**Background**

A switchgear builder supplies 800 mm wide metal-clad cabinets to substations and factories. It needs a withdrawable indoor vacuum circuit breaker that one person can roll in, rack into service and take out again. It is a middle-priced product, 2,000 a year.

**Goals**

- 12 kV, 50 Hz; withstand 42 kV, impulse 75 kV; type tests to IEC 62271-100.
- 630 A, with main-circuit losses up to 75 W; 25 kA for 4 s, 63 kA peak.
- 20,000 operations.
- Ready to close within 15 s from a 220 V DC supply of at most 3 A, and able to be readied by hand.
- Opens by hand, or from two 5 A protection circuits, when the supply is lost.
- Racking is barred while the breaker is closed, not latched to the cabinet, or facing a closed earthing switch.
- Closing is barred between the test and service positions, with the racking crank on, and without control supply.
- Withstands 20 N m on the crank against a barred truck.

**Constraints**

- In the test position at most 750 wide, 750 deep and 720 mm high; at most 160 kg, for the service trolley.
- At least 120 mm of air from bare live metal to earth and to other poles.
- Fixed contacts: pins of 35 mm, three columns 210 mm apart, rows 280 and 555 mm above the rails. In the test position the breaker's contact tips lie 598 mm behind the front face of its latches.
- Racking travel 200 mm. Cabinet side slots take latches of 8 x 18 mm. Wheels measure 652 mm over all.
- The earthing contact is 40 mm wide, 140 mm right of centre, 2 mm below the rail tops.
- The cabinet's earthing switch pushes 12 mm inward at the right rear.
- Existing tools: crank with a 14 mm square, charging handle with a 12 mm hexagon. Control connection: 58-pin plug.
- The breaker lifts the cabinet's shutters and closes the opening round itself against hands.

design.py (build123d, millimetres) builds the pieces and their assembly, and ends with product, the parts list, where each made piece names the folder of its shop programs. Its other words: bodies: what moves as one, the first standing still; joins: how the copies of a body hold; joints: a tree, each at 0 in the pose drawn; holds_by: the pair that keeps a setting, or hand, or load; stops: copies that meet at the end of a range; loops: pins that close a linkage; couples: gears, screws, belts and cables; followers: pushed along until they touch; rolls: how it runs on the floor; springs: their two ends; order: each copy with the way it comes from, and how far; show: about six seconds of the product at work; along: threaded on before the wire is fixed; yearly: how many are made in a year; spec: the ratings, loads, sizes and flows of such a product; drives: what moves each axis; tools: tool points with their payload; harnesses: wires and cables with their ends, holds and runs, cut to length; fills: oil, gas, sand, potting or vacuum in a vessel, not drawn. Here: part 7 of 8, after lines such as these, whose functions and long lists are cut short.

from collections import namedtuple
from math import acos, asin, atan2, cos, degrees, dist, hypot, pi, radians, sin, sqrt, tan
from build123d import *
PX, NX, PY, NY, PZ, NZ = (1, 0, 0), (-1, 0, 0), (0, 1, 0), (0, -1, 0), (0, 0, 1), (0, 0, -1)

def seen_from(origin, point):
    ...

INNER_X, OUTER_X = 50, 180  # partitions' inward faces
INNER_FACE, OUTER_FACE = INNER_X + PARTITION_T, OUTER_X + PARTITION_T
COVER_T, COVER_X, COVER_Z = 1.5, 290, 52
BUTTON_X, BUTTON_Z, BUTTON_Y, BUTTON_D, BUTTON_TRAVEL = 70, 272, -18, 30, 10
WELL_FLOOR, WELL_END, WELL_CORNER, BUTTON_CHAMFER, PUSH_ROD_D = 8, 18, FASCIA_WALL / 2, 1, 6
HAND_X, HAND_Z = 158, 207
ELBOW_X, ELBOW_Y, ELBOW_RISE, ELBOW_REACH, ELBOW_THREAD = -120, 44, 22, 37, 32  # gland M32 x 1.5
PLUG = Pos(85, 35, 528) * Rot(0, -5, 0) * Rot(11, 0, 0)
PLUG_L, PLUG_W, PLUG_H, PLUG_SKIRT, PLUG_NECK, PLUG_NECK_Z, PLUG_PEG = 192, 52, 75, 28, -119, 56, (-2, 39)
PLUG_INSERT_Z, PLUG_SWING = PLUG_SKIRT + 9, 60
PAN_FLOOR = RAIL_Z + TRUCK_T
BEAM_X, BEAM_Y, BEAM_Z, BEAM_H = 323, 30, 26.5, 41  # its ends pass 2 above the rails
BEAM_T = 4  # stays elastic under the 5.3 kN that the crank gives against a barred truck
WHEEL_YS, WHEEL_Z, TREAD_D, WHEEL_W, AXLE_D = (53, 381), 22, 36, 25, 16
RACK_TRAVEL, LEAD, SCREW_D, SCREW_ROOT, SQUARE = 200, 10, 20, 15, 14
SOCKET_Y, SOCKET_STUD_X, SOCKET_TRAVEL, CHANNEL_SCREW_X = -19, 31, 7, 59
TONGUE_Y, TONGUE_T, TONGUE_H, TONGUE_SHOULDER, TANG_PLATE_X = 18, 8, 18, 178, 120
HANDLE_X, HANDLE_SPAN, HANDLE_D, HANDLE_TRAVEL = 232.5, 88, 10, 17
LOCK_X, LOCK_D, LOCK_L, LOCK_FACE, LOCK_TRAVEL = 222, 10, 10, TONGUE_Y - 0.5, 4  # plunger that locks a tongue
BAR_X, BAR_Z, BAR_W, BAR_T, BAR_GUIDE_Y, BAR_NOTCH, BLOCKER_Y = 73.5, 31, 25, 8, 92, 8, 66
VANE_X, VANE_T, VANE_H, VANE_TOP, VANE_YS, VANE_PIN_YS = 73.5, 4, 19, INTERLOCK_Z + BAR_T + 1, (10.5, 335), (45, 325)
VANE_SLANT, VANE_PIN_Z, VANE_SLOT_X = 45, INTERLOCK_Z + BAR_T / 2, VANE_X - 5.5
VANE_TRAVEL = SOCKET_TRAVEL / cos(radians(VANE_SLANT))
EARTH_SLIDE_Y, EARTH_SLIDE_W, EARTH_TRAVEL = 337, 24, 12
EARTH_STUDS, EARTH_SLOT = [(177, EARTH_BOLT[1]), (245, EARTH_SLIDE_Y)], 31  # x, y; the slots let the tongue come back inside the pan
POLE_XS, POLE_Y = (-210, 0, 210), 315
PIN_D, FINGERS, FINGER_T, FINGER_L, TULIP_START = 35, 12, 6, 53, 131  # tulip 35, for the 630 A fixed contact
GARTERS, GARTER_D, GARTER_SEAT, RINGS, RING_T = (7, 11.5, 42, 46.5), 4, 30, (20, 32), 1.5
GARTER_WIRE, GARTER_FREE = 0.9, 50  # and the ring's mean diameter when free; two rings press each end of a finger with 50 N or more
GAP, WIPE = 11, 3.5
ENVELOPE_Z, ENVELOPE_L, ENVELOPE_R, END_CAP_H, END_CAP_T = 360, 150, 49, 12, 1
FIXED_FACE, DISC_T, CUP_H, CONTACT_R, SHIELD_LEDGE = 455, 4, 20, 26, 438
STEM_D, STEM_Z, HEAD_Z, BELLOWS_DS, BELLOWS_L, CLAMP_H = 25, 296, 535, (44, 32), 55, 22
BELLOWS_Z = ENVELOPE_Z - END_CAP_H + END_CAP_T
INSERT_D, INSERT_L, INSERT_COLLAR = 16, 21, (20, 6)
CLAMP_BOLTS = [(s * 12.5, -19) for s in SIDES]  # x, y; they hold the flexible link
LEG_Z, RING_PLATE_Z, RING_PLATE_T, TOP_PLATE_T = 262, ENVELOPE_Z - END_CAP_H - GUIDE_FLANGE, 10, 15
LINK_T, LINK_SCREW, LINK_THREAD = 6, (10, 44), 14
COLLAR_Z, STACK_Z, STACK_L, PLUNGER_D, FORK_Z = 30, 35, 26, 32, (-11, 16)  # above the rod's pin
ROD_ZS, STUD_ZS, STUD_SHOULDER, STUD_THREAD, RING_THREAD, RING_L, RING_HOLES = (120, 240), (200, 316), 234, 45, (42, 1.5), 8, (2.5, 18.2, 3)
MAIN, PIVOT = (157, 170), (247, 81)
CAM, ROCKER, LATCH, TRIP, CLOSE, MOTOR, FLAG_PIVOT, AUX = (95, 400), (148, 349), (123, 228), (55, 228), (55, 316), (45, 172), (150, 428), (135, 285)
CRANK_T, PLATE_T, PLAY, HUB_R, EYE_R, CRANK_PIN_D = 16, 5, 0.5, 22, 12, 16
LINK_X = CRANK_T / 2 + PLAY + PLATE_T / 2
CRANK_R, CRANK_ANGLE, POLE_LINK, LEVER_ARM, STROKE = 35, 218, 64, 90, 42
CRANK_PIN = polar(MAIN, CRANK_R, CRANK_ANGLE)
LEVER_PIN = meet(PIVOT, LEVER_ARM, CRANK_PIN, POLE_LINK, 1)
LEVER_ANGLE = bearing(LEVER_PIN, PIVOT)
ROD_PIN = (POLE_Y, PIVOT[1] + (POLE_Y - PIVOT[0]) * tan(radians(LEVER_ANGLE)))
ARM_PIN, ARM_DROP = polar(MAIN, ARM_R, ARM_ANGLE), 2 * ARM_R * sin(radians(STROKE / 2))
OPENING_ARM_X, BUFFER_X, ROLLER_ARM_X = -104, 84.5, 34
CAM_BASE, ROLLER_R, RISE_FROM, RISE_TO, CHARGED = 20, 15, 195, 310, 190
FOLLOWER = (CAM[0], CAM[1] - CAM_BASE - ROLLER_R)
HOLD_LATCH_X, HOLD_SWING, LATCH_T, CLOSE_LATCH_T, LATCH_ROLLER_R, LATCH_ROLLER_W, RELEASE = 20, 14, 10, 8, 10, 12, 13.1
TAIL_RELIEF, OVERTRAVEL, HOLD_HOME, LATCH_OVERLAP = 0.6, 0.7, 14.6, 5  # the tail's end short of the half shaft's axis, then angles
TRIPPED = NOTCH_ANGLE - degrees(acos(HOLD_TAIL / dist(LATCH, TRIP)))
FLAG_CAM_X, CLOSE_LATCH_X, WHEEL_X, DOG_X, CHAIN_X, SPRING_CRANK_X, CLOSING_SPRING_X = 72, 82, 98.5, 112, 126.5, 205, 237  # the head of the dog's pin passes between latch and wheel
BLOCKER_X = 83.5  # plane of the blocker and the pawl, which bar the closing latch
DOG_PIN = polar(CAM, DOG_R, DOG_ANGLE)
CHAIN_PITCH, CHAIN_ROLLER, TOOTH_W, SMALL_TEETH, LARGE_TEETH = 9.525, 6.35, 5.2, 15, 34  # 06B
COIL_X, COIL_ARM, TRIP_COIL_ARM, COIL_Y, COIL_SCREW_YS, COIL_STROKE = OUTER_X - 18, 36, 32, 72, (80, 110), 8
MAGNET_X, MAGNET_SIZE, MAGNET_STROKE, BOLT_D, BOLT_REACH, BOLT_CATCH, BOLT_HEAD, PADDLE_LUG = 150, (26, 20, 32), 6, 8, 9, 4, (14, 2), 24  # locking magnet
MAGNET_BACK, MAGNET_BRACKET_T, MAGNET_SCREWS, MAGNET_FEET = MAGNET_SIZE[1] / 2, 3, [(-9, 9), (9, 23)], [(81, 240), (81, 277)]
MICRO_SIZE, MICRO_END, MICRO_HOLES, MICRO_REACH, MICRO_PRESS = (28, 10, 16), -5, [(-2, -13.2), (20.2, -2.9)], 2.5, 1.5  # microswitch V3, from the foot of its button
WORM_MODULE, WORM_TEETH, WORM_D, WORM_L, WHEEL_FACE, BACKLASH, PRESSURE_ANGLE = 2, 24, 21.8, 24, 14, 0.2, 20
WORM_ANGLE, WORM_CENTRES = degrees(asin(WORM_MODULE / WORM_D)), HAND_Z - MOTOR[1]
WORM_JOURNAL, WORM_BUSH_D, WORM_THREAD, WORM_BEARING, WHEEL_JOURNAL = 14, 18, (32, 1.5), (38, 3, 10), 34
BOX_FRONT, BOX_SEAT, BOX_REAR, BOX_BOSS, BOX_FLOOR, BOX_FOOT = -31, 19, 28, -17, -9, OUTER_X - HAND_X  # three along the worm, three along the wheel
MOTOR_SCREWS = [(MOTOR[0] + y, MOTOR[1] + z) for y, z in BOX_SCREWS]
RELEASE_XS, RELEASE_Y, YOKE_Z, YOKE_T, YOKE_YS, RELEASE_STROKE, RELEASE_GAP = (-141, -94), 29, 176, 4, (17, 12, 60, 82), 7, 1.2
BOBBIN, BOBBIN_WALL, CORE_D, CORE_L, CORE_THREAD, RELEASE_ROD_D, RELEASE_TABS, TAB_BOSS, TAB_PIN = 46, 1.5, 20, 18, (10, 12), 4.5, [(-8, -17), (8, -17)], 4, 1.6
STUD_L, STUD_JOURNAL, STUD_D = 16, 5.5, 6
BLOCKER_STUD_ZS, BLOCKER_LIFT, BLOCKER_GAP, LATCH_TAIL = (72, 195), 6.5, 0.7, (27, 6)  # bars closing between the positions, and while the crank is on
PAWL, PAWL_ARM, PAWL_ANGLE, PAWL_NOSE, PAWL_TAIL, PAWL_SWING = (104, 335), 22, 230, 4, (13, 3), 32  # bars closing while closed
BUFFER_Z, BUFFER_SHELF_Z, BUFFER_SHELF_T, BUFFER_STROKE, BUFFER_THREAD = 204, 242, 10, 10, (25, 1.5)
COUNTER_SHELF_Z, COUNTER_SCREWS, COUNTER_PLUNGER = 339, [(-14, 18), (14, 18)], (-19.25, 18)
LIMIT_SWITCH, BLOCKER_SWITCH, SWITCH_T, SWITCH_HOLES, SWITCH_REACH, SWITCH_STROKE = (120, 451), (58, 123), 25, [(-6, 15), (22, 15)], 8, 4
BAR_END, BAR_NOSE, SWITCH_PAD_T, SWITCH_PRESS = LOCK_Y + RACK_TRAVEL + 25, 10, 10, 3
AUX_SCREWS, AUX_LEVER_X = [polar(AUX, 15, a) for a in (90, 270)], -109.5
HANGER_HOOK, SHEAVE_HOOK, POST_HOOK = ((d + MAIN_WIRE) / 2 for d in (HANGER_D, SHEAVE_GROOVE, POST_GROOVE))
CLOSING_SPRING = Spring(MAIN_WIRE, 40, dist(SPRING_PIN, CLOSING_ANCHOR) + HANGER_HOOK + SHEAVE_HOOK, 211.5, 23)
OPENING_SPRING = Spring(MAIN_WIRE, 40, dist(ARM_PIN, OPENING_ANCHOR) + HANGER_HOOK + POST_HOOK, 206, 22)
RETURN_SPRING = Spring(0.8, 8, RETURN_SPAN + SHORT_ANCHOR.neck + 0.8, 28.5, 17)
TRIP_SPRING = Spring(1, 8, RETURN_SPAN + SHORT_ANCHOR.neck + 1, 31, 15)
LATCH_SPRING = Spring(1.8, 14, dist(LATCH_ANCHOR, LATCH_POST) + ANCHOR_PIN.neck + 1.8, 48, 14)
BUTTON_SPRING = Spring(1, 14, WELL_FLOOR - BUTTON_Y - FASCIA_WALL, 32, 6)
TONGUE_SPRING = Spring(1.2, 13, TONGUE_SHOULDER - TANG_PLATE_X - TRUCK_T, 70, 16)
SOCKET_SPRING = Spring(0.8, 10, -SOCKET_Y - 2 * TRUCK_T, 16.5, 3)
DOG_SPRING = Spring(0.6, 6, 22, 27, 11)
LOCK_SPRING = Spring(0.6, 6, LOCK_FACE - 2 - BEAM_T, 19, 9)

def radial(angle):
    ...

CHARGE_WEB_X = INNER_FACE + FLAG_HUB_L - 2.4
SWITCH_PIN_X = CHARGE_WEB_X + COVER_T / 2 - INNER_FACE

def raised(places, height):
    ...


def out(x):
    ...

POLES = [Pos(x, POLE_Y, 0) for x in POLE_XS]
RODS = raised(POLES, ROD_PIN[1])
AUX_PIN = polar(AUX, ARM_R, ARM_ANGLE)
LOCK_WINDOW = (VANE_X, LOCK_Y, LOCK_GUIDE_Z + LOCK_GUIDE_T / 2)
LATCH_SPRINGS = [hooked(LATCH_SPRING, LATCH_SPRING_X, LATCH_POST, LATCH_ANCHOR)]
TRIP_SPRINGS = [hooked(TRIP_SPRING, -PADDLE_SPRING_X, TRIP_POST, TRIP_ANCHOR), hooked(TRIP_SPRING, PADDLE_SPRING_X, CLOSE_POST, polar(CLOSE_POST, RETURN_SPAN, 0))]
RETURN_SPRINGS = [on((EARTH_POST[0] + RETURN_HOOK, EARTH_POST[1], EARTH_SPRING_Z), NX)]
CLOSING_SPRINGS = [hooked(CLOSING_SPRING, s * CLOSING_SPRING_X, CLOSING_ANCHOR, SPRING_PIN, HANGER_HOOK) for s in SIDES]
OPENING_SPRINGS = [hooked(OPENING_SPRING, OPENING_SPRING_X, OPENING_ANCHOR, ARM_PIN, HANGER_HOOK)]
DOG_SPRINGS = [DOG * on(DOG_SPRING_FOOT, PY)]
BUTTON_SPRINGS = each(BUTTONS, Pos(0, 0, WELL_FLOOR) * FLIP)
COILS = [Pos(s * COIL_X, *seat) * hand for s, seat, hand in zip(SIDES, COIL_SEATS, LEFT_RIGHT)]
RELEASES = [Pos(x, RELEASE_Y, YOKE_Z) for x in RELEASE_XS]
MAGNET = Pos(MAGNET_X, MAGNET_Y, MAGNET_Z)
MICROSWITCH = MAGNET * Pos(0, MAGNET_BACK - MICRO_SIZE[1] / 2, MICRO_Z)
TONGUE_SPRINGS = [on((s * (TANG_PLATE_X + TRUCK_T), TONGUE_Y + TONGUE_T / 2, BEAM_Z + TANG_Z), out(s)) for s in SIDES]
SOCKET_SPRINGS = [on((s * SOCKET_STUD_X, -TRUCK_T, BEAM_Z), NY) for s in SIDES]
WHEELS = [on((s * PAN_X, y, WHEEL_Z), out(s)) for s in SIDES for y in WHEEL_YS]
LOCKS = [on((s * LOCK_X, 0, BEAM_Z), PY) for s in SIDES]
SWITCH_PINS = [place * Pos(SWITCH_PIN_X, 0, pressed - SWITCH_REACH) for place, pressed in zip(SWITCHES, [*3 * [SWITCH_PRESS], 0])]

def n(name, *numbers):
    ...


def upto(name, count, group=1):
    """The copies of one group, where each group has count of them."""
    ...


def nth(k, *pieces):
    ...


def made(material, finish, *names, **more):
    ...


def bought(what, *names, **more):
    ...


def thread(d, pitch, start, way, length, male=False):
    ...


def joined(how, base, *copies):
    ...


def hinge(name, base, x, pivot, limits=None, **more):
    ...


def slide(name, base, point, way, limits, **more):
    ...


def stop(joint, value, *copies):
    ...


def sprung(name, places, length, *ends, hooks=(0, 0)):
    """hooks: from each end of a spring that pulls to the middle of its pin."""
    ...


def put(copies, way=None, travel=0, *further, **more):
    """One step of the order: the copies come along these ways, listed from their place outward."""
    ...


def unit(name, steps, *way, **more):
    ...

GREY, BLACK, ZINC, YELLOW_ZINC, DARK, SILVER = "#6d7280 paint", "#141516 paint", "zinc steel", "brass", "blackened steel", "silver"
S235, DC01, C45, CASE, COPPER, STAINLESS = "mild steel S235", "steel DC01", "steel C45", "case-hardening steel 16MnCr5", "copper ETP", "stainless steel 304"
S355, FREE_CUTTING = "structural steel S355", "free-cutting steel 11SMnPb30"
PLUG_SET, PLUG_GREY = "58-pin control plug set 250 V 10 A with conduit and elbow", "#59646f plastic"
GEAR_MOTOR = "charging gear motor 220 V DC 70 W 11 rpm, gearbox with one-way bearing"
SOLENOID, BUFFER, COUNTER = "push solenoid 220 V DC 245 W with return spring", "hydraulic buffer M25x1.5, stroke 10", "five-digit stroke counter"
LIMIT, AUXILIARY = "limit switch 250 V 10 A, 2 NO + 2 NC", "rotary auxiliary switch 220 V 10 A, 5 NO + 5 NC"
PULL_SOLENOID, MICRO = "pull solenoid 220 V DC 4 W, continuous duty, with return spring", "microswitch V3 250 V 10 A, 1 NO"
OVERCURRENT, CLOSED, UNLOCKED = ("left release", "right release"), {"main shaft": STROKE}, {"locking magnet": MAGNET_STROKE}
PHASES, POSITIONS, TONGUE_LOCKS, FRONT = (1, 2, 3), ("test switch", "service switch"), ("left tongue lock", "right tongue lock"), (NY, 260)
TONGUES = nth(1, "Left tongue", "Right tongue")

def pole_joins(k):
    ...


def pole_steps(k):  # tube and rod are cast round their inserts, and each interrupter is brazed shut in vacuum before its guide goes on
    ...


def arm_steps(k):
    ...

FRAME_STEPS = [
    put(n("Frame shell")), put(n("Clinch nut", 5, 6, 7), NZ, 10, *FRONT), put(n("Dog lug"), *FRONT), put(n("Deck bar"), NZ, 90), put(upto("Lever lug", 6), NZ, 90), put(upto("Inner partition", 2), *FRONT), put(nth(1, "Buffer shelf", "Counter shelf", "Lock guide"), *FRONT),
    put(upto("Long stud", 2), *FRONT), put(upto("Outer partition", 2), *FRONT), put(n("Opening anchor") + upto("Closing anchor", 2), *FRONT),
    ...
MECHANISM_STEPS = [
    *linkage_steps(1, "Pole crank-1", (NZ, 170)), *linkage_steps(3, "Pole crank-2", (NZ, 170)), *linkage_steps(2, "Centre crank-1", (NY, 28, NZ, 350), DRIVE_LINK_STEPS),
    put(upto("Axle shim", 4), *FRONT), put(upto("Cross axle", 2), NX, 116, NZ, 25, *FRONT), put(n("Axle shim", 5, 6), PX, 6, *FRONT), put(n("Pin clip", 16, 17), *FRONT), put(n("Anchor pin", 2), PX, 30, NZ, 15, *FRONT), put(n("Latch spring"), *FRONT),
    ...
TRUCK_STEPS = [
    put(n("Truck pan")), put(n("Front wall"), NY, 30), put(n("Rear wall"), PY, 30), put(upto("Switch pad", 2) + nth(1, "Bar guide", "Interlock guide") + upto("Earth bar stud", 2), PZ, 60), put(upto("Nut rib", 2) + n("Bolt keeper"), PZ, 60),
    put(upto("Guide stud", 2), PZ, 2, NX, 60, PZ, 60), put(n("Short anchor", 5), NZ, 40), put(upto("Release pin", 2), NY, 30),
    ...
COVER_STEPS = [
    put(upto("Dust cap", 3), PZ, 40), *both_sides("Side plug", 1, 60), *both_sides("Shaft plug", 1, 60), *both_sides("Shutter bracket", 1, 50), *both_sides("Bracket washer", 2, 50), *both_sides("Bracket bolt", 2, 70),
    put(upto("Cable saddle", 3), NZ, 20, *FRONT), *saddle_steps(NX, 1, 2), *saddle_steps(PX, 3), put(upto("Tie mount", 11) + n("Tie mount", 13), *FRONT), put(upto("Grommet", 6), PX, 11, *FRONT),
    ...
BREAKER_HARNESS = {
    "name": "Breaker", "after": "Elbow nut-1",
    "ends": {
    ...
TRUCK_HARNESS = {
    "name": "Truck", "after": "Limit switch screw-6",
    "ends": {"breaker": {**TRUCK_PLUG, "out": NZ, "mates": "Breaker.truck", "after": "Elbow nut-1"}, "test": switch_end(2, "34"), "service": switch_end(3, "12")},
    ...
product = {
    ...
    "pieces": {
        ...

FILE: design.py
        **made("bronze CuSn12", "bronze", "Worm bearing", threads=[thread(*WORM_THREAD, (0, 0, WORM_BEARING[2]), NZ, WORM_BEARING[2] - 2 * WORM_THREAD[1], True)]),
        **made("aluminium A380", "aluminium", "Worm box", threads=[thread(*WORM_THREAD, (0, BOX_FRONT, WORM_CENTRES), PY, WORM_BEARING[2] + 1.5 * WORM_THREAD[1])]),
        **made("alloy steel 42CrMo4", DARK, "Half shaft"),
        **made(CASE, DARK, "Closing cam", "Hold latch", "Closing latch", "Drive dog", "Latch roller", "Closing roller", "Link pin", "Long pin", "Roller pin"),
        **made("sintered steel", DARK, "Bearing housing"),
        **made(S235, ZINC, "Closing blocker", "Pole link", "Drive link", "Link stay", "Rocker plate", "Flag cam", "Shaft collar", "Pawl stud", "Closing pawl", "Switch link", "Release yoke", "Pole spacer", "Crank spacer"),
        **made(DC01, "#1f9478 paint", "Position flag"),
        **made(DC01, "#d9703f paint", "Charge flag"),
        **made(S235, "#d9703f paint", "Flag hub"),
        **made(DC01, ZINC, "Board tray", "Magnet bracket"),
        **made("FR4", "green plastic", "Control board"),
        **made("spring steel", DARK, "Closing spring", "Opening spring", "Return spring", "Button spring", "Tongue spring", "Dog spring", "Lock spring", "Trip spring", "Latch spring"),
        **made("spring steel", ZINC, "Socket spring"),
        **made("cast epoxy", "#3d3b38 plastic", "Pole tube", "Insulating rod"),
        **made("PC V0", "#464544 plastic", "Dust cap", "Arm sleeve"),
        **made(COPPER, SILVER, "Terminal seat", "Contact arm", "Tulip finger", "Stem clamp"),
        **made(COPPER, "tin", "Earth bar"),
        **made("copper OFHC", "copper", "Fixed stem", "Moving stem", "Contact cup"),
        **made(STAINLESS, "stainless steel", "Stem insert", threads=[thread(12, 1.75, (0, 0, -INSERT_COLLAR[1]), PZ, INSERT_COLLAR[1] + INSERT_L)]),
        **made("copper-chromium contact", "copper", "Contact disc"),
        **made("brass C360", "brass", "Foot insert", "Release rod"),
        **made("PA6-GF30 V0", "black plastic", "Release bobbin"),
        **made("copper winding", "copper", "Release winding"),
        **made("aluminium 6101-T6", SILVER, "Upper bracket", "Lower bracket"),
        **made("ceramic Al2O3", "white plastic", "Envelope"),
        **made("nickel alloy Kovar", "nickel", "End cap"),
        **made(STAINLESS, "stainless steel", "Arc shield", "Bellows shield", "End shield", "Support ring", "Contact support"),
        **made(STAINLESS, "stainless steel", "Ring post", set=True),
        **made("stainless steel 316L", "stainless steel", "Bellows"),
        **made("PA6", "white plastic", "Stem guide"),
        **made(C45, ZINC, "Rod stud", threads=[thread(12, 1.75, (0, 0, STUD_ZS[1]), NZ, STUD_THREAD, True)]),
        **made(C45, ZINC, "Spring cup", threads=[thread(*RING_THREAD, (0, 0, COLLAR_Z - RING_L), PZ, RING_L + 1)]),
        **made(C45, ZINC, "Cup ring", threads=[thread(*RING_THREAD, (0, 0, COLLAR_Z), NZ, RING_L, True)]),

        **bought(PLUG_SET, "Elbow", material="PA6", finish=PLUG_GREY, grams=60, threads=[thread(ELBOW_THREAD, 1.5, (0, 0, 0), NZ, 12, True)]),
        **bought(PLUG_SET, "Conduit", material="PA6", finish="#727585 plastic", grams=120),
        **bought(PLUG_SET, "Plug hood", material="PA6", finish=PLUG_GREY, grams=190),
        **bought(PLUG_SET, "Plug lever", material="PA6", finish=PLUG_GREY, grams=50),
        **bought(PLUG_SET, "Plug insert", material="PA6", finish="black plastic", grams=160),
        **bought("conduit lock nut M32x1.5", "Elbow nut", material="PA6", finish=PLUG_GREY, grams=6, threads=[thread(ELBOW_THREAD, 1.5, (0, 0, 0), PZ, 7)]),
        **bought(GEAR_MOTOR, "Motor case", material="aluminium A380", finish="aluminium", grams=2100, threads=[thread(6, 1, (OUTER_FACE, *spot), PX, 16) for spot in MOTOR_SCREWS]),
        **bought(GEAR_MOTOR, "Motor shaft", material=CASE, finish="steel", grams=175, threads=[thread(8, 1.25, (CHAIN_X - TOOTH_W / 2, 0, 0), PX, 16)]),
        **bought("parallel key DIN 6885 A 5x5x14", "Motor key", material=C45, finish="steel", grams=2.5),
        **bought("one-way roller clutch with needle bearings HFL2026, 28 N m", "One-way clutch", material="bearing steel 100Cr6", finish="steel", grams=30),
        **bought("one-way roller clutch HF2520, 66 N m", "Backstop clutch", material="bearing steel 100Cr6", finish="steel", grams=30),
        **bought("flanged sintered bush 14x18x10", "Worm bush", material="sintered bronze", finish="bronze", grams=9),
        **bought("mould-in tab terminal 6.3 x 0.8", "Release tab", material="brass C260", finish="tin", grams=0.5),
        **bought(SOLENOID, "Coil case", material=S235, finish=ZINC, grams=300, threads=[thread(4, 0.7, (OUTER_X - COIL_X, y, 0), NX, 8) for y in COIL_SCREW_YS]),
        **bought(SOLENOID, "Coil plunger", material=S235, finish="steel", grams=35),
        **bought(PULL_SOLENOID, "Magnet case", material=S235, finish=ZINC, grams=85, threads=[thread(3, 0.5, (x, MAGNET_BACK, z), NY, 5) for x, z in MAGNET_SCREWS]),
        **bought(PULL_SOLENOID, "Magnet bolt", material=FREE_CUTTING, finish="steel", grams=18),
        **bought(MICRO, "Microswitch case", material="PBT-GF30 V0", finish="black plastic", grams=6),
        **bought(MICRO, "Microswitch button", material="acetal (POM)", finish="red plastic", grams=0.1),
        **bought(BUFFER, "Buffer case", material=C45, finish=DARK, grams=240, threads=[thread(*BUFFER_THREAD, (0, 0, 0), PZ, 70, True)]),
        **bought(BUFFER, "Buffer rod", material=C45, finish="chrome", grams=20),
        **bought("lock nut M25x1.5", "Buffer nut", material=S235, finish=DARK, grams=25, threads=[thread(*BUFFER_THREAD, (0, 0, 0), PZ, 8)]),
        **bought(COUNTER, "Counter case", material="ABS", finish="black plastic", grams=50, threads=[thread(4, 0.7, (*spot, 0), PZ, 8.5) for spot in COUNTER_SCREWS]),
        **bought(COUNTER, "Counter plunger", material=S235, finish="steel", grams=2),
        **bought(LIMIT, "Limit switch case", material="PBT-GF30 V0", finish="black plastic", grams=35),
        **bought(LIMIT, "Limit switch plunger", material="acetal (POM)", finish="red plastic", grams=1),
        **bought(AUXILIARY, "Auxiliary switch case", material="PC V0", finish="light grey plastic", grams=220, threads=[thread(4, 0.7, (-OUTER_X, *seen_from(AUX, spot)), PX, 8) for spot in AUX_SCREWS]),
        **bought(AUXILIARY, "Auxiliary switch lever", material=S235, finish=ZINC, grams=40),
        **bought("roller chain 06B-1, 74 links", "Chain", material=C45, finish=DARK, grams=290),
        **bought("needle track roller NATR10", "Cam roller", material="bearing steel 100Cr6", finish="steel", grams=65),
        **bought("cam follower KR16", "Dog roller", material="bearing steel 100Cr6", finish="steel", grams=19, threads=[thread(6, 1, (0, 0, -16), PZ, 8, True)]),
        **bought("needle bush HK1010", "Needle bush", material="bearing steel 100Cr6", finish="steel", grams=4),
        **bought("full-complement needle bush HN1010, greased", "Latch needle bush", material="bearing steel 100Cr6", finish="steel", grams=4.6),
        **bought("wrapped plain bush 12x14x12", "Sheave bush", "Hub bush", material="phosphor bronze", finish="bronze", grams=4),
        **bought("shoulder screw 6x20 M5", "Flag pivot", material="alloy steel 42CrMo4", finish=DARK, grams=8, threads=[thread(5, 0.8, (0, 0, 0), NZ, 9.5, True)]),
        **bought("flanged sintered bush 16x22x10", "Flanged bush", material="sintered bronze", finish="bronze", grams=15),
        **bought("wrapped plain bush 25x28x30", "Sprocket bush", material="phosphor bronze", finish="bronze", grams=28),
        **bought("stack of 12 disc springs 40x20.4x1.5", "Disc springs", material="spring steel", finish=DARK, grams=130),
        **bought("flexible link of 60 copper foils 0.1 x 56, 630 A, press-welded and silvered ends", "Flexible link", material=COPPER, finish=SILVER, grams=455),
        **bought(f"garter spring clip {GARTER_D} x {GARTER_FREE} free, wire {GARTER_WIRE}, 1.1 N/mm, non-magnetic", "Garter spring", material=STAINLESS, finish="stainless steel", grams=8.5, flexible=True),
        **bought("blanking plug 48", "Side plug", material="PA6", finish="#c4c4c4 plastic", grams=4),
        **bought("blanking plug 30", "Shaft plug", material="PA6", finish="#6d7280 plastic", grams=2),
        **bought("rubber plug for a hole of 16", "Pivot plug", material="rubber EPDM", finish="black rubber", grams=1.5),
        **bought("blanking plug 20", "Pan plug", material="PA6", finish="black plastic", grams=1),
        **bought("cable tie saddle M5", "Cable saddle", material="PA6", finish="white plastic", grams=3, threads=[thread(5, 0.8, (0, 0, 0), PZ, 7)]),
        **bought("self-adhesive cable tie mount 20 x 20", "Tie mount", material="PA6", finish="white plastic", grams=1),
        **bought("grommet for a hole of 20 in plate of 5", "Grommet", material="rubber EPDM", finish="black rubber", grams=3),
        **bought("earthing weld stud M6x12 with collar 14", "Earth stud", material=S235, finish="copper", grams=7, threads=[thread(6, 1, (0, 0, 4), PZ, 12, True)]),
        **bought("weld stud ISO 13918 M10x20", "Earth bar stud", material=S235, finish="copper", grams=11, threads=[thread(10, 1.5, (0, 0, 20), NZ, 16, True)]),
        **bought("wrapped plain bush 16x18x20", "Wheel bush", material="phosphor bronze", finish="bronze", grams=9),
        **bought("grooved pin ISO 8740 4x18", "Release pin", material=FREE_CUTTING, finish="steel", grams=2),
        **bought("grooved pin ISO 8740 4x16", "Pawl stop", "Blocker pin", material=FREE_CUTTING, finish="steel", grams=1.6),
        **bought("grooved pin with round head ISO 8746 4x16", "Vane pin", material="cold-heading steel C10C", finish="steel", grams=2),
        **bought("grooved pin ISO 8740 4x28", "Flag stop", material=FREE_CUTTING, finish="steel", grams=2.8),
        **bought("weld nut DIN 929 M10", "Weld nut", material=S235, finish=GREY, grams=10, threads=[thread(10, 1.5, (0, 0, 0), PZ, 8)]),
        **bought("spacer 6.2x8x16", "Socket sleeve", material=FREE_CUTTING, finish=ZINC, grams=2.5),
        **bought("conical spring washer DIN 6796 M6", "Socket washer", material="spring steel", finish=YELLOW_ZINC, grams=1.4),
        **bought("hardened heavy washer DIN 6340 M8", "End washer", material=C45, finish=DARK, grams=11),
        **bought("conical spring washer DIN 6796 M10", "Pole washer", "Earth bar washer", material="spring steel", finish=ZINC, grams=6.5),
        **bought("conical spring washer DIN 6796 M12", "Conical washer", material="spring steel", finish=ZINC, grams=12),
        **bought("conical spring washer DIN 6796 M8", "Link washer", material="spring steel", finish=ZINC, grams=3),
        **bought("conical spring washer 8.4x16x2", "Seat washer", material="spring steel", finish=ZINC, grams=2.3),
        **bought("conical spring washer 13x24x3", "Arm washer", material="spring steel", finish=ZINC, grams=7.5),
        **bought("shim washer DIN 988 10x16x1", "Dog shim", "Pivot shim", material=DC01, finish="steel", grams=1),
        **bought("shim washer DIN 988 25x35x1", "Shaft shim", material=DC01, finish="steel", grams=3.7),
        **bought("shim washer DIN 988 12x18x1", "Axle shim", material=DC01, finish="steel", grams=1.1),
        **bought("shim washer DIN 988 6x12x1", "Yoke shim", material=DC01, finish="steel", grams=0.7),
        **bought("shim washer DIN 988 4x8x1", "Tray shim", material=DC01, finish="steel", grams=0.3),
        **bought("spacer 4.3x8x5", "Flag spacer", material="brass C360", finish="brass", grams=1.5),
        **bought("spring pin ISO 8752 8x36", "Cross pin", material="spring steel", finish=DARK, grams=10),
        **bought("spring pin ISO 8752 4x28", "Latch pin", material="spring steel", finish=DARK, grams=2),
        **bought("spring pin ISO 8752 4x36", "Collar pin", material="spring steel", finish=DARK, grams=2),
        **bought("BEARING 6005", "Bearing outer ring", "Bearing inner ring"),
        **bought("grooved pin with neck DIN 1469 8x25", "Anchor pin", material=FREE_CUTTING, finish="steel", grams=9),
        **bought("grooved pin ISO 8740 4x24", "Paddle stop", material=FREE_CUTTING, finish="steel", grams=2.4),
        **bought("grooved pin with neck DIN 1469 4x16", "Short anchor", material=FREE_CUTTING, finish="steel", grams=1.5),
        **bought("grooved pin ISO 8740 10x26", "Dog post", material=FREE_CUTTING, finish="steel", grams=16),
        **bought("DIN6799 4", "Small clip", flexible=True), **bought("DIN6799 8", "Pin clip", flexible=True), **bought("DIN6799 12", "Shaft clip"),
        **bought("ISO7089 M5", "Saddle washer"), **bought("ISO7089 M6", "Small washer", "Earth washer"), **bought("ISO7089 M8", "Bracket washer", finish=YELLOW_ZINC), **bought("ISO7089 M12", "Axle washer"), **bought("ISO4032 M6", "Earth nut", "Pan nut", "Dog roller nut"),
        **bought("ISO4032 M8", "Hanger nut"), **bought("ISO4035 M8", "Hanger lock nut"), **bought("ISO4032 M10", "Earth bar nut"), **bought("ISO7040 M10", "Pivot nut"), **bought("ISO4017 M10x50", "Pivot bolt"),
        **bought("ISO4032 M4", "Channel nut", "Bite nut"), **bought("ISO4026 M4x16", "Bite screw"), **bought("ISO7040 M12", "Axle nut"), **bought("ISO4035 M10", "Core nut"), **bought("ISO4035 M12", "Rod nut"), **bought("CLINCH M6", "Clinch nut"), **bought("STANDOFF M3x10", "Board standoff"),
        **bought("ISO4017 M8x16", "Bracket bolt", finish=YELLOW_ZINC), **bought("ISO4017 M8x20", "Link bolt"), **bought("ISO4017 M10x20", "Pole bolt"), **bought("ISO4017 M10x30", "Deck bar bolt"), **bought("ISO4017 M12x40", "Stem bolt"),
        **bought("ISO4762 M4x8", "Bracket screw"), **bought("ISO4762 M4x12", "Unit screw"), **bought("ISO4762 M4x20", "Flag screw"), **bought("ISO4762 M4x30", "Limit switch screw"), **bought("ISO4762 M5x10", "Housing screw"),
        **bought("ISO4762 M5x16", "Backstop screw"), **bought("ISO4762 M6x10", "Shield screw"), **bought("ISO4762 M6x16", "Yoke screw"), **bought("ISO4762 M6x12", "Strip screw", finish=YELLOW_ZINC), **bought("ISO4762 M6x35", "Socket stud", finish=DARK), **bought("ISO4762 M6x40", "Motor screw"),
        **bought("ISO4762 M8x16", "End screw"), **bought("ISO4762 M8x20", "Nut screw"), **bought("ISO4762 M8x40", "Seat screw", "Clamp screw"), **bought("ISO4762 M10x16", "Truck bolt"), **bought("ISO4762 M12x45", "Arm screw"),
        **bought("ISO7380 M4x8", "Cover top screw", finish=GREY), **bought("ISO7380 M5x10", "Guard screw"), **bought("ISO7380 M6x8", "Cover screw", finish=GREY), **bought("ISO7380 M6x16", "Handle screw"),
        **bought("ISO7045 M3x6", "Board screw", "Magnet screw"), **bought("ISO7045 M4x8", "Tray screw"), **bought("ISO7045 M4x12", "Channel screw", finish=YELLOW_ZINC), **bought("ISO7045 M5x10", "Saddle screw"), **bought("ISO7089 M6", "Pan washer", finish=YELLOW_ZINC), **bought("ISO7045 M6x12", "Pan screw", finish=YELLOW_ZINC),
        **bought("ISO7045 M3x14", "Microswitch screw"), **bought("TAPPING 3.5x9.5", "Fascia screw"),
    },
    "bodies": {
        "frame": n("Frame shell"),  # the plug is free on its bending conduit, and the rollers and spring sheaves spin on their pins
        "beam": [*nth(1, "Front beam", "Front channel", "Channel screw", "Channel nut", "Thrust block", "Thrust plate", "Guide bar", "Interlock bar"),
                 *[c for name in ("Beam end", "Tang plate", "Vane pin", "Socket stud", "Socket sleeve", "Socket washer", "Socket spring", "Tongue spring", "Lock bush", "Lock spring") for c in upto(name, 2)]],
        "racking screw": nth(1, "Lead screw", "End washer", "End screw"),
        "socket plate": nth(1, "Socket plate", "Socket collar") + upto("Socket wing", 2), "lock vane": nth(1, "Lock vane", "Vane foot"),
        **{name: [TONGUES[k - 1], f"Handle-{k}"] + upto("Handle screw", 2, k) for k, name in enumerate(("left handle", "right handle"), 1)},
        **{name: n("Lock plunger", k) for k, name in enumerate(TONGUE_LOCKS, 1)},
        **{f"wheel {k}": nth(k, "Wheel", "Wheel bush") for k in (1, 2, 3, 4)},
        "earthing slide": ["Earthing slide-1", "Short anchor-2", "Earthing bolt-1"],
        "plug lever": n("Plug lever"),
        "open button": ["Open button-1", "Push rod-1", "Small clip-3"],
        "close button": ["Close button-1", "Push rod-2", "Small clip-4"],
        "charging shaft": [*nth(1, "Charging shaft", "Closing cam", "Flag cam", "Drive wheel", "Dog post", "Dog spring", "Dog shim", "Shaft collar"), *upto("Spring crank", 2), *upto("Crank pin", 2), *upto("Collar pin", 2), *upto("Crank spacer", 2),
                           *n("Cross pin", 7, 8, 9, 10), *upto("Bearing inner ring", 4, 2), *n("Link pin", 10, 11), *n("Pin clip", 10, 11, 18, 19), *nth(1, "Closing roller", "Needle bush"),
                           *upto("Spring sheave", 2), *upto("Sheave bush", 2), *upto("Shaft shim", 2, 2)],
        "freewheel": nth(1, "Large sprocket", "Sprocket bush"),
        "dog": n("Drive dog"),
        "motor": ["Motor shaft-1", "Motor key-1", "Small sprocket-1", "End washer-2", "End screw-2"],
        "hand shaft": n("Hand shaft"), "worm wheel": nth(1, "Worm wheel", "One-way clutch"),
        "main shaft": [*nth(1, "Main shaft", "Centre crank", "Spring post", "Short pin"), *upto("Pole crank", 2), *upto("Pole spacer", 2), *upto("Shaft shim", 2), *upto("Drive arm", 3), *upto("Cross pin", 6), *upto("Bearing inner ring", 4), *n("Pin clip", 14, 15)],
        "drive link": [*upto("Drive link", 2), *n("Pin clip", 12, 13), *nth(1, "Long pin", "Roller pin", "Cam roller", "Latch roller", "Latch needle bush", "Position flag"), *upto("Link stay", 2),
                       *upto("Flag spacer", 2), *upto("Flag screw", 2), *n("Unit screw", 7, 8)],
        "rocker": ["Axle hub-1", *upto("Rocker plate", 2), *upto("Hub bush", 2)],
        "hold latch": ["Axle hub-2", "Hold latch-1", "Anchor pin-1", *upto("Hub bush", 2, 2)],
        "half shaft": nth(1, "Half shaft", "Short anchor", "Bite screw", "Bite nut"),
        "closing shaft": [*nth(1, "Closing shaft", "Closing latch", "Paddle", "Latch pin"), *n("Unit screw", 11, 12), *upto("Shaft clip", 2)],
        **{name: nth(k, "Release plunger", "Release rod") for k, name in enumerate(OVERCURRENT, 1)},
        "trip coil": n("Coil plunger", 1), "closing coil": n("Coil plunger", 2), "locking magnet": n("Magnet bolt"), "microswitch": n("Microswitch button"),
        "buffer": n("Buffer rod"), "counter": n("Counter plunger"), **{name: n("Limit switch plunger", k) for k, name in enumerate(("limit switch", *POSITIONS, "blocker switch"), 1)},
        "closing blocker": n("Closing blocker") + upto("Blocker pin", 2), "charge flag": nth(1, "Charge flag", "Flag hub"),
        "lock rod": [*nth(1, "Lock rod", "Pawl stud"), *upto("Pawl stop", 2), "Small clip-8"], "closing pawl": n("Closing pawl"),
        "switch link": n("Switch link"), "auxiliary switch": ["Auxiliary switch lever-1", "Small clip-5"],
        **{f"pole link {k}": [*upto("Pole link", 2, k), *n("Link pin", 3 * k - 2, 3 * k - 1), *n("Pin clip", 3 * k - 2, 3 * k - 1)] for k in PHASES},
        **{f"pole lever {k}": n("Pole lever", k) for k in PHASES},
        **{f"plunger {k}": [f"Rod plunger-{k}", *nth(3 * k, "Link pin", "Pin clip")] for k in PHASES},
        **{f"contact {k}": [*nth(k, "Moving stem", "Bellows shield", "Stem clamp", "Clamp screw", "Rod nut", "Insulating rod", "Rod stud", "Spring cup", "Cup ring", "Disc springs"),
                            *nth(2 * k - 1, "Contact cup", "Contact support", "Contact disc", "Stem insert"), *upto("Link washer", 2, 3 + k), *upto("Link bolt", 2, 3 + k), f"Seat washer-{12 + k}"] for k in PHASES},
    },
    "joins": [
        # Welds are MIG fillets, made before the coat. Screws into metal that have no conical washer or lock nut are set with threadlocker.
        *joined("weld", "Frame shell-1", *nth(1, "Left side plate", "Right side plate", "Dog lug", "Deck bar"), *upto("Inner partition", 2), *upto("Outer partition", 2)),
        *joined("weld", "Deck bar-1", *upto("Lever lug", 6)), *joined("weld", "Floor bar-1", "Sill-1", *upto("Foot bar", 2)),
        *[j for k, plate in enumerate(nth(1, "Left side plate", "Right side plate"), 1) for j in (
            *joined("weld", plate, *nth(k, "Foot bar", "Closing anchor", "Strip lug"), "Sill-1", *upto("Bracket boss", 2, k), *upto("Guard post", 2, k)), [f"Pivot plug-{k}", plate, "press"], *joined("weld", f"Foot bar-{k}", *upto("Weld nut", 2, k)),
            *joined("weld", f"Outer partition-{k}", f"Closing anchor-{k}", "Sill-1"), *joined("weld", f"Inner partition-{k}", "Counter shelf-1", "Sill-1"), *joined("snap", plate, *nth(k, "Side plug", "Shaft plug")))],
        *joined("weld", "Opening anchor-1", "Inner partition-1", "Frame shell-1"),
        *joined("weld", "Inner partition-2", *nth(1, "Buffer shelf", "Lock guide"), *upto("Long stud", 2)),
        *joined("weld", "Truck pan-1", "Front wall-1", "Rear wall-1", *upto("Guide stud", 2), *upto("Switch pad", 2), *nth(1, "Bar guide", "Interlock guide"), *upto("Nut rib", 2), "Bolt keeper-1"),
        *joined("weld", "Front wall-1", *upto("Nut rib", 2)), *joined("weld", "Rear wall-1", *upto("Nut rib", 2), "Bolt keeper-1"), ["Bolt keeper-1", "Interlock guide-1", "weld"], ["Earthing bolt-1", "Earthing slide-1", "weld"],
        *joined("weld", "Front beam-1", "Front channel-1", *upto("Beam end", 2), *upto("Tang plate", 2), *nth(1, "Guide bar", "Interlock bar"), *upto("Lock bush", 2)),
        *joined("weld", "Socket plate-1", "Socket collar-1", *upto("Socket wing", 2)), ["Vane foot-1", "Lock vane-1", "weld"], ["Flag hub-1", "Charge flag-1", "weld"], ["Plug guard-1", "Upper shield-1", "weld"], ["Pawl stud-1", "Lock rod-1", "weld"],
        *joined("press", "Lock rod-1", *upto("Pawl stop", 2)), *joined("press", "Interlock bar-1", *upto("Vane pin", 2)), *joined("press", "Closing blocker-1", *upto("Blocker pin", 2)),
        ["Earth stud-1", "Left side plate-1", "weld"], *joined("weld", "Truck pan-1", *upto("Earth bar stud", 2)),  # drawn-arc stud welds
        *[[mount, wall, "glue"] for mount, wall in zip(upto("Tie mount", 13), 5 * n("Frame shell") + 2 * n("Left side plate") + upto("Outer partition", 2) + n("Right side plate") + n("Outer partition", 2) + n("Truck pan") + n("Inner partition", 2))],
        *[[grommet, wall, "snap"] for grommet, wall in zip(upto("Grommet", 6), ("Outer partition-1", *upto("Inner partition", 2), "Outer partition-2", *upto("Inner partition", 2)))],
        *[[f"Wheel bush-{k}", f"Wheel-{k}", "press"] for k in (1, 2, 3, 4)], *joined("press", "Front wall-1", *upto("Release pin", 2)), ["Flag stop-1", "Inner partition-2", "press"],
        *joined("press", "Upper shield-1", *upto("Clinch nut", 4)), *joined("press", "Frame shell-1", *n("Clinch nut", 5, 6, 7)), *joined("press", "Release yoke-1", *n("Clinch nut", 8, 9, 10, 11)),
        *joined("press", "Backstop housing-1", *upto("Backstop clutch", 2)), *joined("press", "Board tray-1", *upto("Board standoff", 4)),
        ["Push rod-1", "Open button-1", "press"], ["Push rod-2", "Close button-1", "press"], *joined("glue", "Fascia-1", *upto("Window pane", 2)),
        *[[f"Bearing outer ring-{k}", f"Bearing housing-{k}", "press"] for k in range(1, 9)],
        # The shafts slide through their bearings, and are set in them with a retaining compound that can be undone.
        *joined("glue", "Main shaft-1", *upto("Bearing inner ring", 4)), *joined("press", "Main shaft-1", *upto("Cross pin", 6)),
        *joined("glue", "Charging shaft-1", *upto("Bearing inner ring", 4, 2)), *joined("press", "Charging shaft-1", *n("Cross pin", 7, 8, 9, 10), *upto("Collar pin", 2)),
        *[[pin, hub, "press"] for pin, hub in zip(upto("Cross pin", 10), (*upto("Pole crank", 2), "Centre crank-1", *upto("Drive arm", 3), "Spring crank-1", "Closing cam-1", "Drive wheel-1", "Spring crank-2"))],
        *[["Latch pin-1", hub, "press"] for hub in nth(1, "Closing shaft", "Closing latch")], *joined("snap", "Truck pan-1", *upto("Pan plug", 4)),
        ["One-way clutch-1", "Worm wheel-1", "press"], ["Worm bush-1", "Worm box-1", "press"],

        *[j for k in (1, 2) for j in (*joined("overmould", f"Release bobbin-{k}", *upto("Release tab", 2, k)), *joined("solder", f"Release winding-{k}", *upto("Release tab", 2, k)),
                                      [*nth(k, "Release rod", "Release plunger"), "press"], [*nth(k, "Release winding", "Release bobbin"), "glue"])],  # by its impregnating varnish
        *joined("press", "Axle hub-1", *upto("Rocker plate", 2)), ["Hold latch-1", "Axle hub-2", "press"], ["Latch needle bush-1", "Latch roller-1", "press"],
        *[j for k in (1, 2) for j in joined("press", f"Axle hub-{k}", *upto("Hub bush", 2, k))],
        *[[f"Crank pin-{k}", f"Spring crank-{k}", "press"] for k in (1, 2)], *[[*nth(k, "Sheave bush", "Spring sheave"), "press"] for k in (1, 2)], ["Needle bush-1", "Closing roller-1", "press"],
        ["Sprocket bush-1", "Large sprocket-1", "press"], ["Dog post-1", "Drive wheel-1", "press"],
        *[[bush, wall, "press"] for bush, wall in zip(upto("Flanged bush", 4), ("Outer partition-1", "Inner partition-2", "Inner partition-2", "Outer partition-2"))],
        *[[pin, base, "press"] for pin, base in zip(upto("Anchor pin", 2) + upto("Paddle stop", 2), ("Hold latch-1", *n("Inner partition", 2, 1, 2)))],
        *[[pin, base, "press"] for pin, base in zip(upto("Short anchor", 5), ("Half shaft-1", "Earthing slide-1", *upto("Inner partition", 2), "Truck pan-1"))],
        *[[clip, pin, "snap"] for clip, pin in zip(upto("Pin clip", 19), (*upto("Link pin", 11), *nth(1, "Long pin", "Roller pin", "Short pin", "Spring post"), *upto("Cross axle", 2), *upto("Crank pin", 2)))],
        *[[clip, pin, "snap"] for clip, pin in zip(upto("Small clip", 8), (*upto("Guide stud", 2), *upto("Push rod", 2), "Auxiliary switch lever-1", *upto("Long stud", 2), "Pawl stud-1"))],
        *joined("snap", "Closing shaft-1", *upto("Shaft clip", 2)),
        *[j for k in PHASES for j in pole_joins(k)],
        *[[garter, finger, "clamp"] for k in range(1, 7) for garter, finger in zip(3 * upto("Garter spring", 4, k), upto("Tulip finger", FINGERS, k))],
        *[j for k in range(1, 7) for ring in upto("Support ring", 2, k) for j in joined("stake", ring, *upto("Ring post", 3, k))],
        *[j for k in range(1, 7) for j in joined("snap", f"Contact arm-{k}", *upto("Tulip finger", FINGERS, k))],
    ],
    "joints": [
        # In the cabinet the beam stands and the frame moves. A closed breaker or an unlatched tongue keeps the socket plate on the screw's square, and the earthing bolt holds the bar
        slide("beam", "frame", [0, BEAM_Y, BEAM_Z], NY, [0, RACK_TRAVEL]),
        hinge("racking screw", "beam", 0, (15, BEAM_Z), [0, 360 * RACK_TRAVEL / LEAD], axis=PY, after={"socket plate": SOCKET_TRAVEL}),
        slide("socket plate", "beam", [SOCKET_STUD_X, SOCKET_Y, BEAM_Z], PY, [0, SOCKET_TRAVEL]),
        slide("lock vane", "beam", [VANE_X, VANE_PIN_YS[0], VANE_PIN_Z], radial(VANE_SLANT), [0, VANE_TRAVEL]),
        *[slide(name, "beam", [s * HANDLE_X, TONGUE_Y + TONGUE_T / 2, BEAM_Z], out(-s), [0, HANDLE_TRAVEL]) for name, s in (("left handle", -1), ("right handle", 1))],
        *[slide(name, "beam", place.position, PY, [0, LOCK_TRAVEL]) for name, place in zip(TONGUE_LOCKS, raised(LOCKS, LOCK_FACE - LOCK_L / 2))],
        *[hinge(f"wheel {k}", "frame", place.position.X, (place.position.Y, WHEEL_Z)) for k, place in enumerate(raised(WHEELS, 10), 1)],
        slide("earthing slide", "frame", [*EARTH_STUDS[1], PAN_FLOOR + STUD_L + PLATE_T / 2], NX, [0, EARTH_TRAVEL]),
        {"name": "plug lever", "type": "hinge", "on": "frame", "moves": "plug lever", "at": (PLUG * Pos(PLUG_PEG[0], 0, PLUG_PEG[1])).position, "axis": -Plane(PLUG).y_dir, "range": [0, PLUG_SWING], "holds_by": "hand"},
        slide("open button", "frame", [-BUTTON_X, WELL_FLOOR, BUTTON_Z], PY, [0, BUTTON_TRAVEL]),
        slide("close button", "frame", [BUTTON_X, WELL_FLOOR, BUTTON_Z], PY, [0, BUTTON_TRAVEL], after=UNLOCKED),
        # It turns one way only, and freely as far as the closing latch; from there its springs drive it, and its cam the main shaft
        hinge("charging shaft", "frame", INNER_FACE, CAM, after={**UNLOCKED, "close button": BUTTON_TRAVEL, **CLOSED}),
        hinge("freewheel", "charging shaft", CHAIN_X, CAM, [CHARGED - 360, 0], holds_by="load"),  # the chain holds the sprocket while the shaft runs on
        hinge("dog", "charging shaft", DOG_X, DOG_PIN, [0, 20]),
        hinge("motor", "frame", OUTER_FACE, MOTOR),
        hinge("worm wheel", "frame", HAND_X + BOX_FLOOR, MOTOR),
        hinge("hand shaft", "frame", HAND_X, (20, HAND_Z), axis=PY),
        hinge("main shaft", "frame", INNER_FACE, MAIN, [0, STROKE], holds_by=["Hold latch-1", "Latch roller-1"]),
        hinge("drive link", "main shaft", 0, ARM_PIN),
        hinge("rocker", "frame", 0, ROCKER),
        hinge("hold latch", "frame", HOLD_LATCH_X, LATCH, [0, HOLD_HOME + 0.2]),
        hinge("half shaft", "frame", INNER_X, TRIP, [TRIPPED - RELEASE, TRIPPED], after=CLOSED),
        hinge("closing shaft", "frame", INNER_FACE, CLOSE, [0, RELEASE], after=UNLOCKED),
        slide("closing blocker", "frame", [BLOCKER_X, BLOCKER_Y, BLOCKER_STUD_ZS[0]], PZ, [0, BLOCKER_LIFT + PLAY]),
        slide("trip coil", "frame", (COILS[0] * Pos(0, COIL_Y + 20, 0)).position, NY, [0, COIL_STROKE]),
        slide("closing coil", "frame", (COILS[1] * Pos(0, COIL_Y + 20, 0)).position, NY, [0, COIL_STROKE], after=UNLOCKED),
        slide("locking magnet", "frame", (MAGNET * Pos(0, 0, MAGNET_SIZE[2] / 2)).position, NZ, [0, MAGNET_STROKE]),
        slide("microswitch", "frame", MICROSWITCH.position, NZ, [0, MICRO_PRESS + PLAY]),
        *[slide(name, "frame", place.position, PZ, [0, RELEASE_STROKE]) for name, place in zip(OVERCURRENT, raised(RELEASES, -BOBBIN))],
        slide("buffer", "frame", [BUFFER_X, ARM_PIN[0], BUFFER_Z], NZ, [0, BUFFER_STROKE]),
        slide("counter", "frame", [*COUNTER_PLUNGER, COUNTER_SHELF_Z + 20], NZ, [0, 5]),
        slide("limit switch", "frame", [CHARGE_WEB_X + COVER_T / 2, *LIMIT_SWITCH], PZ, [-SWITCH_PRESS, 1]),
        *[slide(name, "frame", place.position, NX, [-SWITCH_PRESS, 1]) for name, place in zip(POSITIONS, raised(SWITCH_PINS[1:], SWITCH_REACH))],
        slide("blocker switch", "frame", [INNER_FACE + SWITCH_PIN_X, *BLOCKER_SWITCH], PZ, [0, SWITCH_STROKE]),
        hinge("charge flag", "frame", CHARGE_WEB_X, FLAG_PIVOT, [-0.9, 10]),
        hinge("lock rod", "main shaft", VANE_X, ARM_PIN),
        hinge("closing pawl", "lock rod", BLOCKER_X, PAWL, [-PAWL_SWING, 0]),
        hinge("switch link", "main shaft", OPENING_ARM_X - LINK_X, ARM_PIN),
        hinge("auxiliary switch", "frame", AUX_LEVER_X - 10, AUX),
        *[joint for k, x in zip(PHASES, POLE_XS) for joint in (
            hinge(f"pole link {k}", "main shaft", x, CRANK_PIN), hinge(f"pole lever {k}", "frame", x, PIVOT),
            slide(f"plunger {k}", "frame", [x, *ROD_PIN], PZ, [0, GAP + WIPE + PLAY]), slide(f"contact {k}", "frame", [x, POLE_Y, ENVELOPE_Z], PZ, [0, GAP]))],
    ],
    "stops": [
        stop("beam", 0, "Front beam-1", "Front wall-1"), stop("beam", RACK_TRAVEL, "End washer-1", "Lead nut-1"),
        stop("locking magnet", 0, "Magnet bolt-1", "Magnet case-1"), stop("half shaft", TRIPPED, "Bite screw-1", "Paddle stop-1"),
        stop("earthing slide", 0, "Earthing slide-1", "Guide stud-2"), stop("earthing slide", EARTH_TRAVEL, "Earthing bolt-1", "Interlock bar-1"),
        stop("socket plate", SOCKET_TRAVEL, "Socket plate-1", "Lead screw-1"), stop("lock vane", 0, "Lock vane-1", "Vane pin-1"),
        *[stop("closing pawl", angle, "Closing pawl-1", pin) for angle, pin in zip((0, -PAWL_SWING), upto("Pawl stop", 2))],
        *[stop(name, end, f"Handle-{k}", "Front beam-1") for k, name in enumerate(("left handle", "right handle"), 1) for end in (0, HANDLE_TRAVEL)],
        *[stop(f"contact {k}", GAP, *upto("Contact disc", 2, k)) for k in PHASES],
        *[stop(name, LOCK_TRAVEL, f"Lock plunger-{k}", TONGUES[k - 1]) for k, name in enumerate(TONGUE_LOCKS, 1)],
        *[stop(name, end, *nth(k, piece, "Release core")) for k, name in enumerate(OVERCURRENT, 1) for end, piece in ((0, "Release rod"), (RELEASE_STROKE, "Release plunger"))],
    ],
    "loops": [
        {"between": ["rocker", "drive link"], "at": [0, *FOLLOWER], "axis": PX},
        {"between": ["switch link", "auxiliary switch"], "at": [OPENING_ARM_X - LINK_X, *AUX_PIN], "axis": PX},
        {"between": ["lock rod", "frame"], "type": "slot", "along": PZ, "at": LOCK_WINDOW, "axis": PX},
        *[{"between": [f"pole lever {k}", f"pole link {k}"], "at": [x, *LEVER_PIN], "axis": PX} for k, x in zip(PHASES, POLE_XS)],
        *[{"between": [f"pole lever {k}", f"plunger {k}"], "type": "slot", "along": radial(LEVER_ANGLE), "at": [x, *ROD_PIN], "axis": PX} for k, x in zip(PHASES, POLE_XS)],
    ],
    "couples": [
        {"follows": "beam", "drive": "racking screw", "ratio": LEAD / 360, "between": ["Lead nut-1", "Lead screw-1"], "left": True},
        {"follows": "motor", "drive": "charging shaft", "between": ["Small sprocket-1", "Large sprocket-1"], "belt": "Chain-1"},  # only while the dog is in
        {"follows": "worm wheel", "drive": "hand shaft", "ratio": 1 / WORM_TEETH, "between": ["Worm wheel-1", "Hand shaft-1"]},  # its one-way clutch then turns the motor's shaft
    ],
    "followers": [
        *[{"joint": f"contact {k}", "between": nth(k, "Cup ring", "Rod plunger"), "toward": 1} for k in PHASES],
        {"joint": "hold latch", "between": ["Hold latch-1", "Latch roller-1"], "toward": 1},
        {"joint": "half shaft", "between": [*nth(1, "Half shaft", "Hold latch", "Push rod", "Coil plunger"), *upto("Release rod", 2)], "toward": 1},
        {"joint": "closing shaft", "between": ["Paddle-1", *nth(2, "Push rod", "Coil plunger")], "toward": -1},
        {"joint": "lock vane", "between": ["Vane foot-1", "Socket wing-2"], "toward": -1},
        {"joint": "closing blocker", "between": nth(1, "Blocker pin", "Lock vane"), "toward": -1},  # with the crank off between the positions, its toe stands on the interlock bar instead
        {"joint": "blocker switch", "between": ["Limit switch plunger-4", "Blocker pin-2"], "toward": -1},
        {"joint": "closing pawl", "between": ["Closing pawl-1", "Closing latch-1"], "toward": 1},
        {"joint": "dog", "between": ["Drive dog-1", "Dog roller-1", "Large sprocket-1"], "toward": -1},
        {"joint": "buffer", "between": ["Buffer rod-1", "Drive arm-2"], "toward": 1},
        {"joint": "counter", "between": ["Counter plunger-1", "Position flag-1"], "toward": -1},
        {"joint": "charge flag", "between": ["Charge flag-1", "Flag cam-1"], "toward": 1},
        {"joint": "microswitch", "between": ["Microswitch button-1", "Magnet bolt-1"], "toward": -1},
        {"joint": "limit switch", "between": ["Limit switch plunger-1", "Charge flag-1"], "toward": -1},
        *[{"joint": name, "between": [f"Limit switch plunger-{k}", "Guide bar-1"], "toward": -1} for k, name in enumerate(POSITIONS, 2)],
        *[{"joint": name, "between": nth(k, "Lock plunger", "Release pin"), "toward": 1} for k, name in enumerate(TONGUE_LOCKS, 1)],
    ],
    "springs": [
        *sprung("Closing spring", CLOSING_SPRINGS, CLOSING_SPRING.fitted, *2 * [("frame", "charging shaft")], hooks=(HANGER_HOOK, SHEAVE_HOOK)),
        *sprung("Opening spring", OPENING_SPRINGS, OPENING_SPRING.fitted, ("frame", "main shaft"), hooks=(HANGER_HOOK, POST_HOOK)),
        *sprung("Return spring", RETURN_SPRINGS, RETURN_SPRING.fitted, ("frame", "earthing slide")),
        *sprung("Trip spring", TRIP_SPRINGS, TRIP_SPRING.fitted, ("frame", "half shaft"), ("frame", "closing shaft")),
        *sprung("Latch spring", LATCH_SPRINGS, LATCH_SPRING.fitted, ("frame", "hold latch")),
        *sprung("Button spring", BUTTON_SPRINGS, BUTTON_SPRING.fitted, ("frame", "open button"), ("frame", "close button")),
        *sprung("Tongue spring", TONGUE_SPRINGS, TONGUE_SPRING.fitted, ("beam", "left handle"), ("beam", "right handle")),
        *sprung("Lock spring", raised(LOCKS, BEAM_T), LOCK_SPRING.fitted, *[("beam", name) for name in TONGUE_LOCKS]),
        *sprung("Socket spring", SOCKET_SPRINGS, SOCKET_SPRING.fitted, *2 * [("beam", "socket plate")]),
        *sprung("Dog spring", DOG_SPRINGS, DOG_SPRING.fitted, ("charging shaft", "dog")),
        *sprung("Bellows", raised(POLES, BELLOWS_Z), BELLOWS_L, *[("frame", f"contact {k}") for k in PHASES]),  # unstressed when open; the air in it presses the contact up with 115 N
        *sprung("Disc springs", raised(RODS, STACK_Z), STACK_L, *[(f"plunger {k}", f"contact {k}") for k in PHASES]),
        # The foil packs bend with next to no force
        *[{"copy": f"Flexible link-{k}", "from": ["frame", [x, POLE_Y + LINK_SCREW[1], LEG_Z - LINK_T / 2]], "to": [f"contact {k}", [x, POLE_Y + CLAMP_BOLTS[0][1], STEM_Z - LINK_T / 2]]} for k, x in zip(PHASES, POLE_XS)],
    ],
    "rolls": {"along": PY, "wheels": [[f"wheel {k}", f"Wheel-{k}"] for k in (1, 2, 3, 4)]},
    "fills": [{"in": f"Envelope-{k}", "of": "vacuum", "litres": 0.75} for k in PHASES],
    # Control supply: 220 V DC, 2.6 A at most, from the cabinet's miniature circuit breakers through the 58-pin plug to the board.
    # Motor 0.4 A through the limit switch; closing and trip coils 1.1 A each through the auxiliary switch.
    # Locking magnet: 0.02 A for as long as the supply is on; its microswitch lies in the closing coil's lead.
    # Blocker switch: the rising blocker forces its break contact open, which lies in the same lead.
    # Overcurrent releases: 5 A each for the moment of a trip, straight from the plug.
    # Earth: the copper bar under the truck takes fault current, through bare seats on the pan and at the four truck bolts; the frame also by its stud and the plug, the covers by the bare seats of their screws.
    "harnesses": [BREAKER_HARNESS, TRUCK_HARNESS],
    "drives": [
        {"joint": "charging shaft", "by": ["Motor case-1", "Motor shaft-1"], "rated": 70, "peak": 140, "speed": 29, "brake": True},  # the brake is the backstop's one-way clutches
        *[{"joint": name, "by": nth(k, "Coil case", "Coil plunger"), "rated": 60, "peak": 90, "speed": 500, "brake": False} for k, name in enumerate(("trip coil", "closing coil"), 1)],
        {"joint": "locking magnet", "by": ["Magnet case-1", "Magnet bolt-1"], "rated": 2, "peak": 4, "speed": 200, "brake": False},
        *[{"joint": name, "by": nth(k, "Release winding", "Release plunger"), "rated": 50, "peak": 100, "speed": 400, "brake": False} for k, name in enumerate(OVERCURRENT, 1)],
    ],
    "tools": [{"on": f"Contact disc-{2 * k - 1}", "at": [x, POLE_Y, FIXED_FACE - GAP], "payload_kg": 0} for k, x in zip(PHASES, POLE_XS)],
    "order": [*FRAME_STEPS, *MECHANISM_STEPS, *[step for k in PHASES for step in pole_steps(k)],
              *unit("truck", TRUCK_STEPS, NZ, 60), put(upto("Truck bolt", 4), NZ, 80), put(upto("Pan plug", 4), NZ, 20), *[step for k in range(1, 7) for step in arm_steps(k)], *COVER_STEPS],
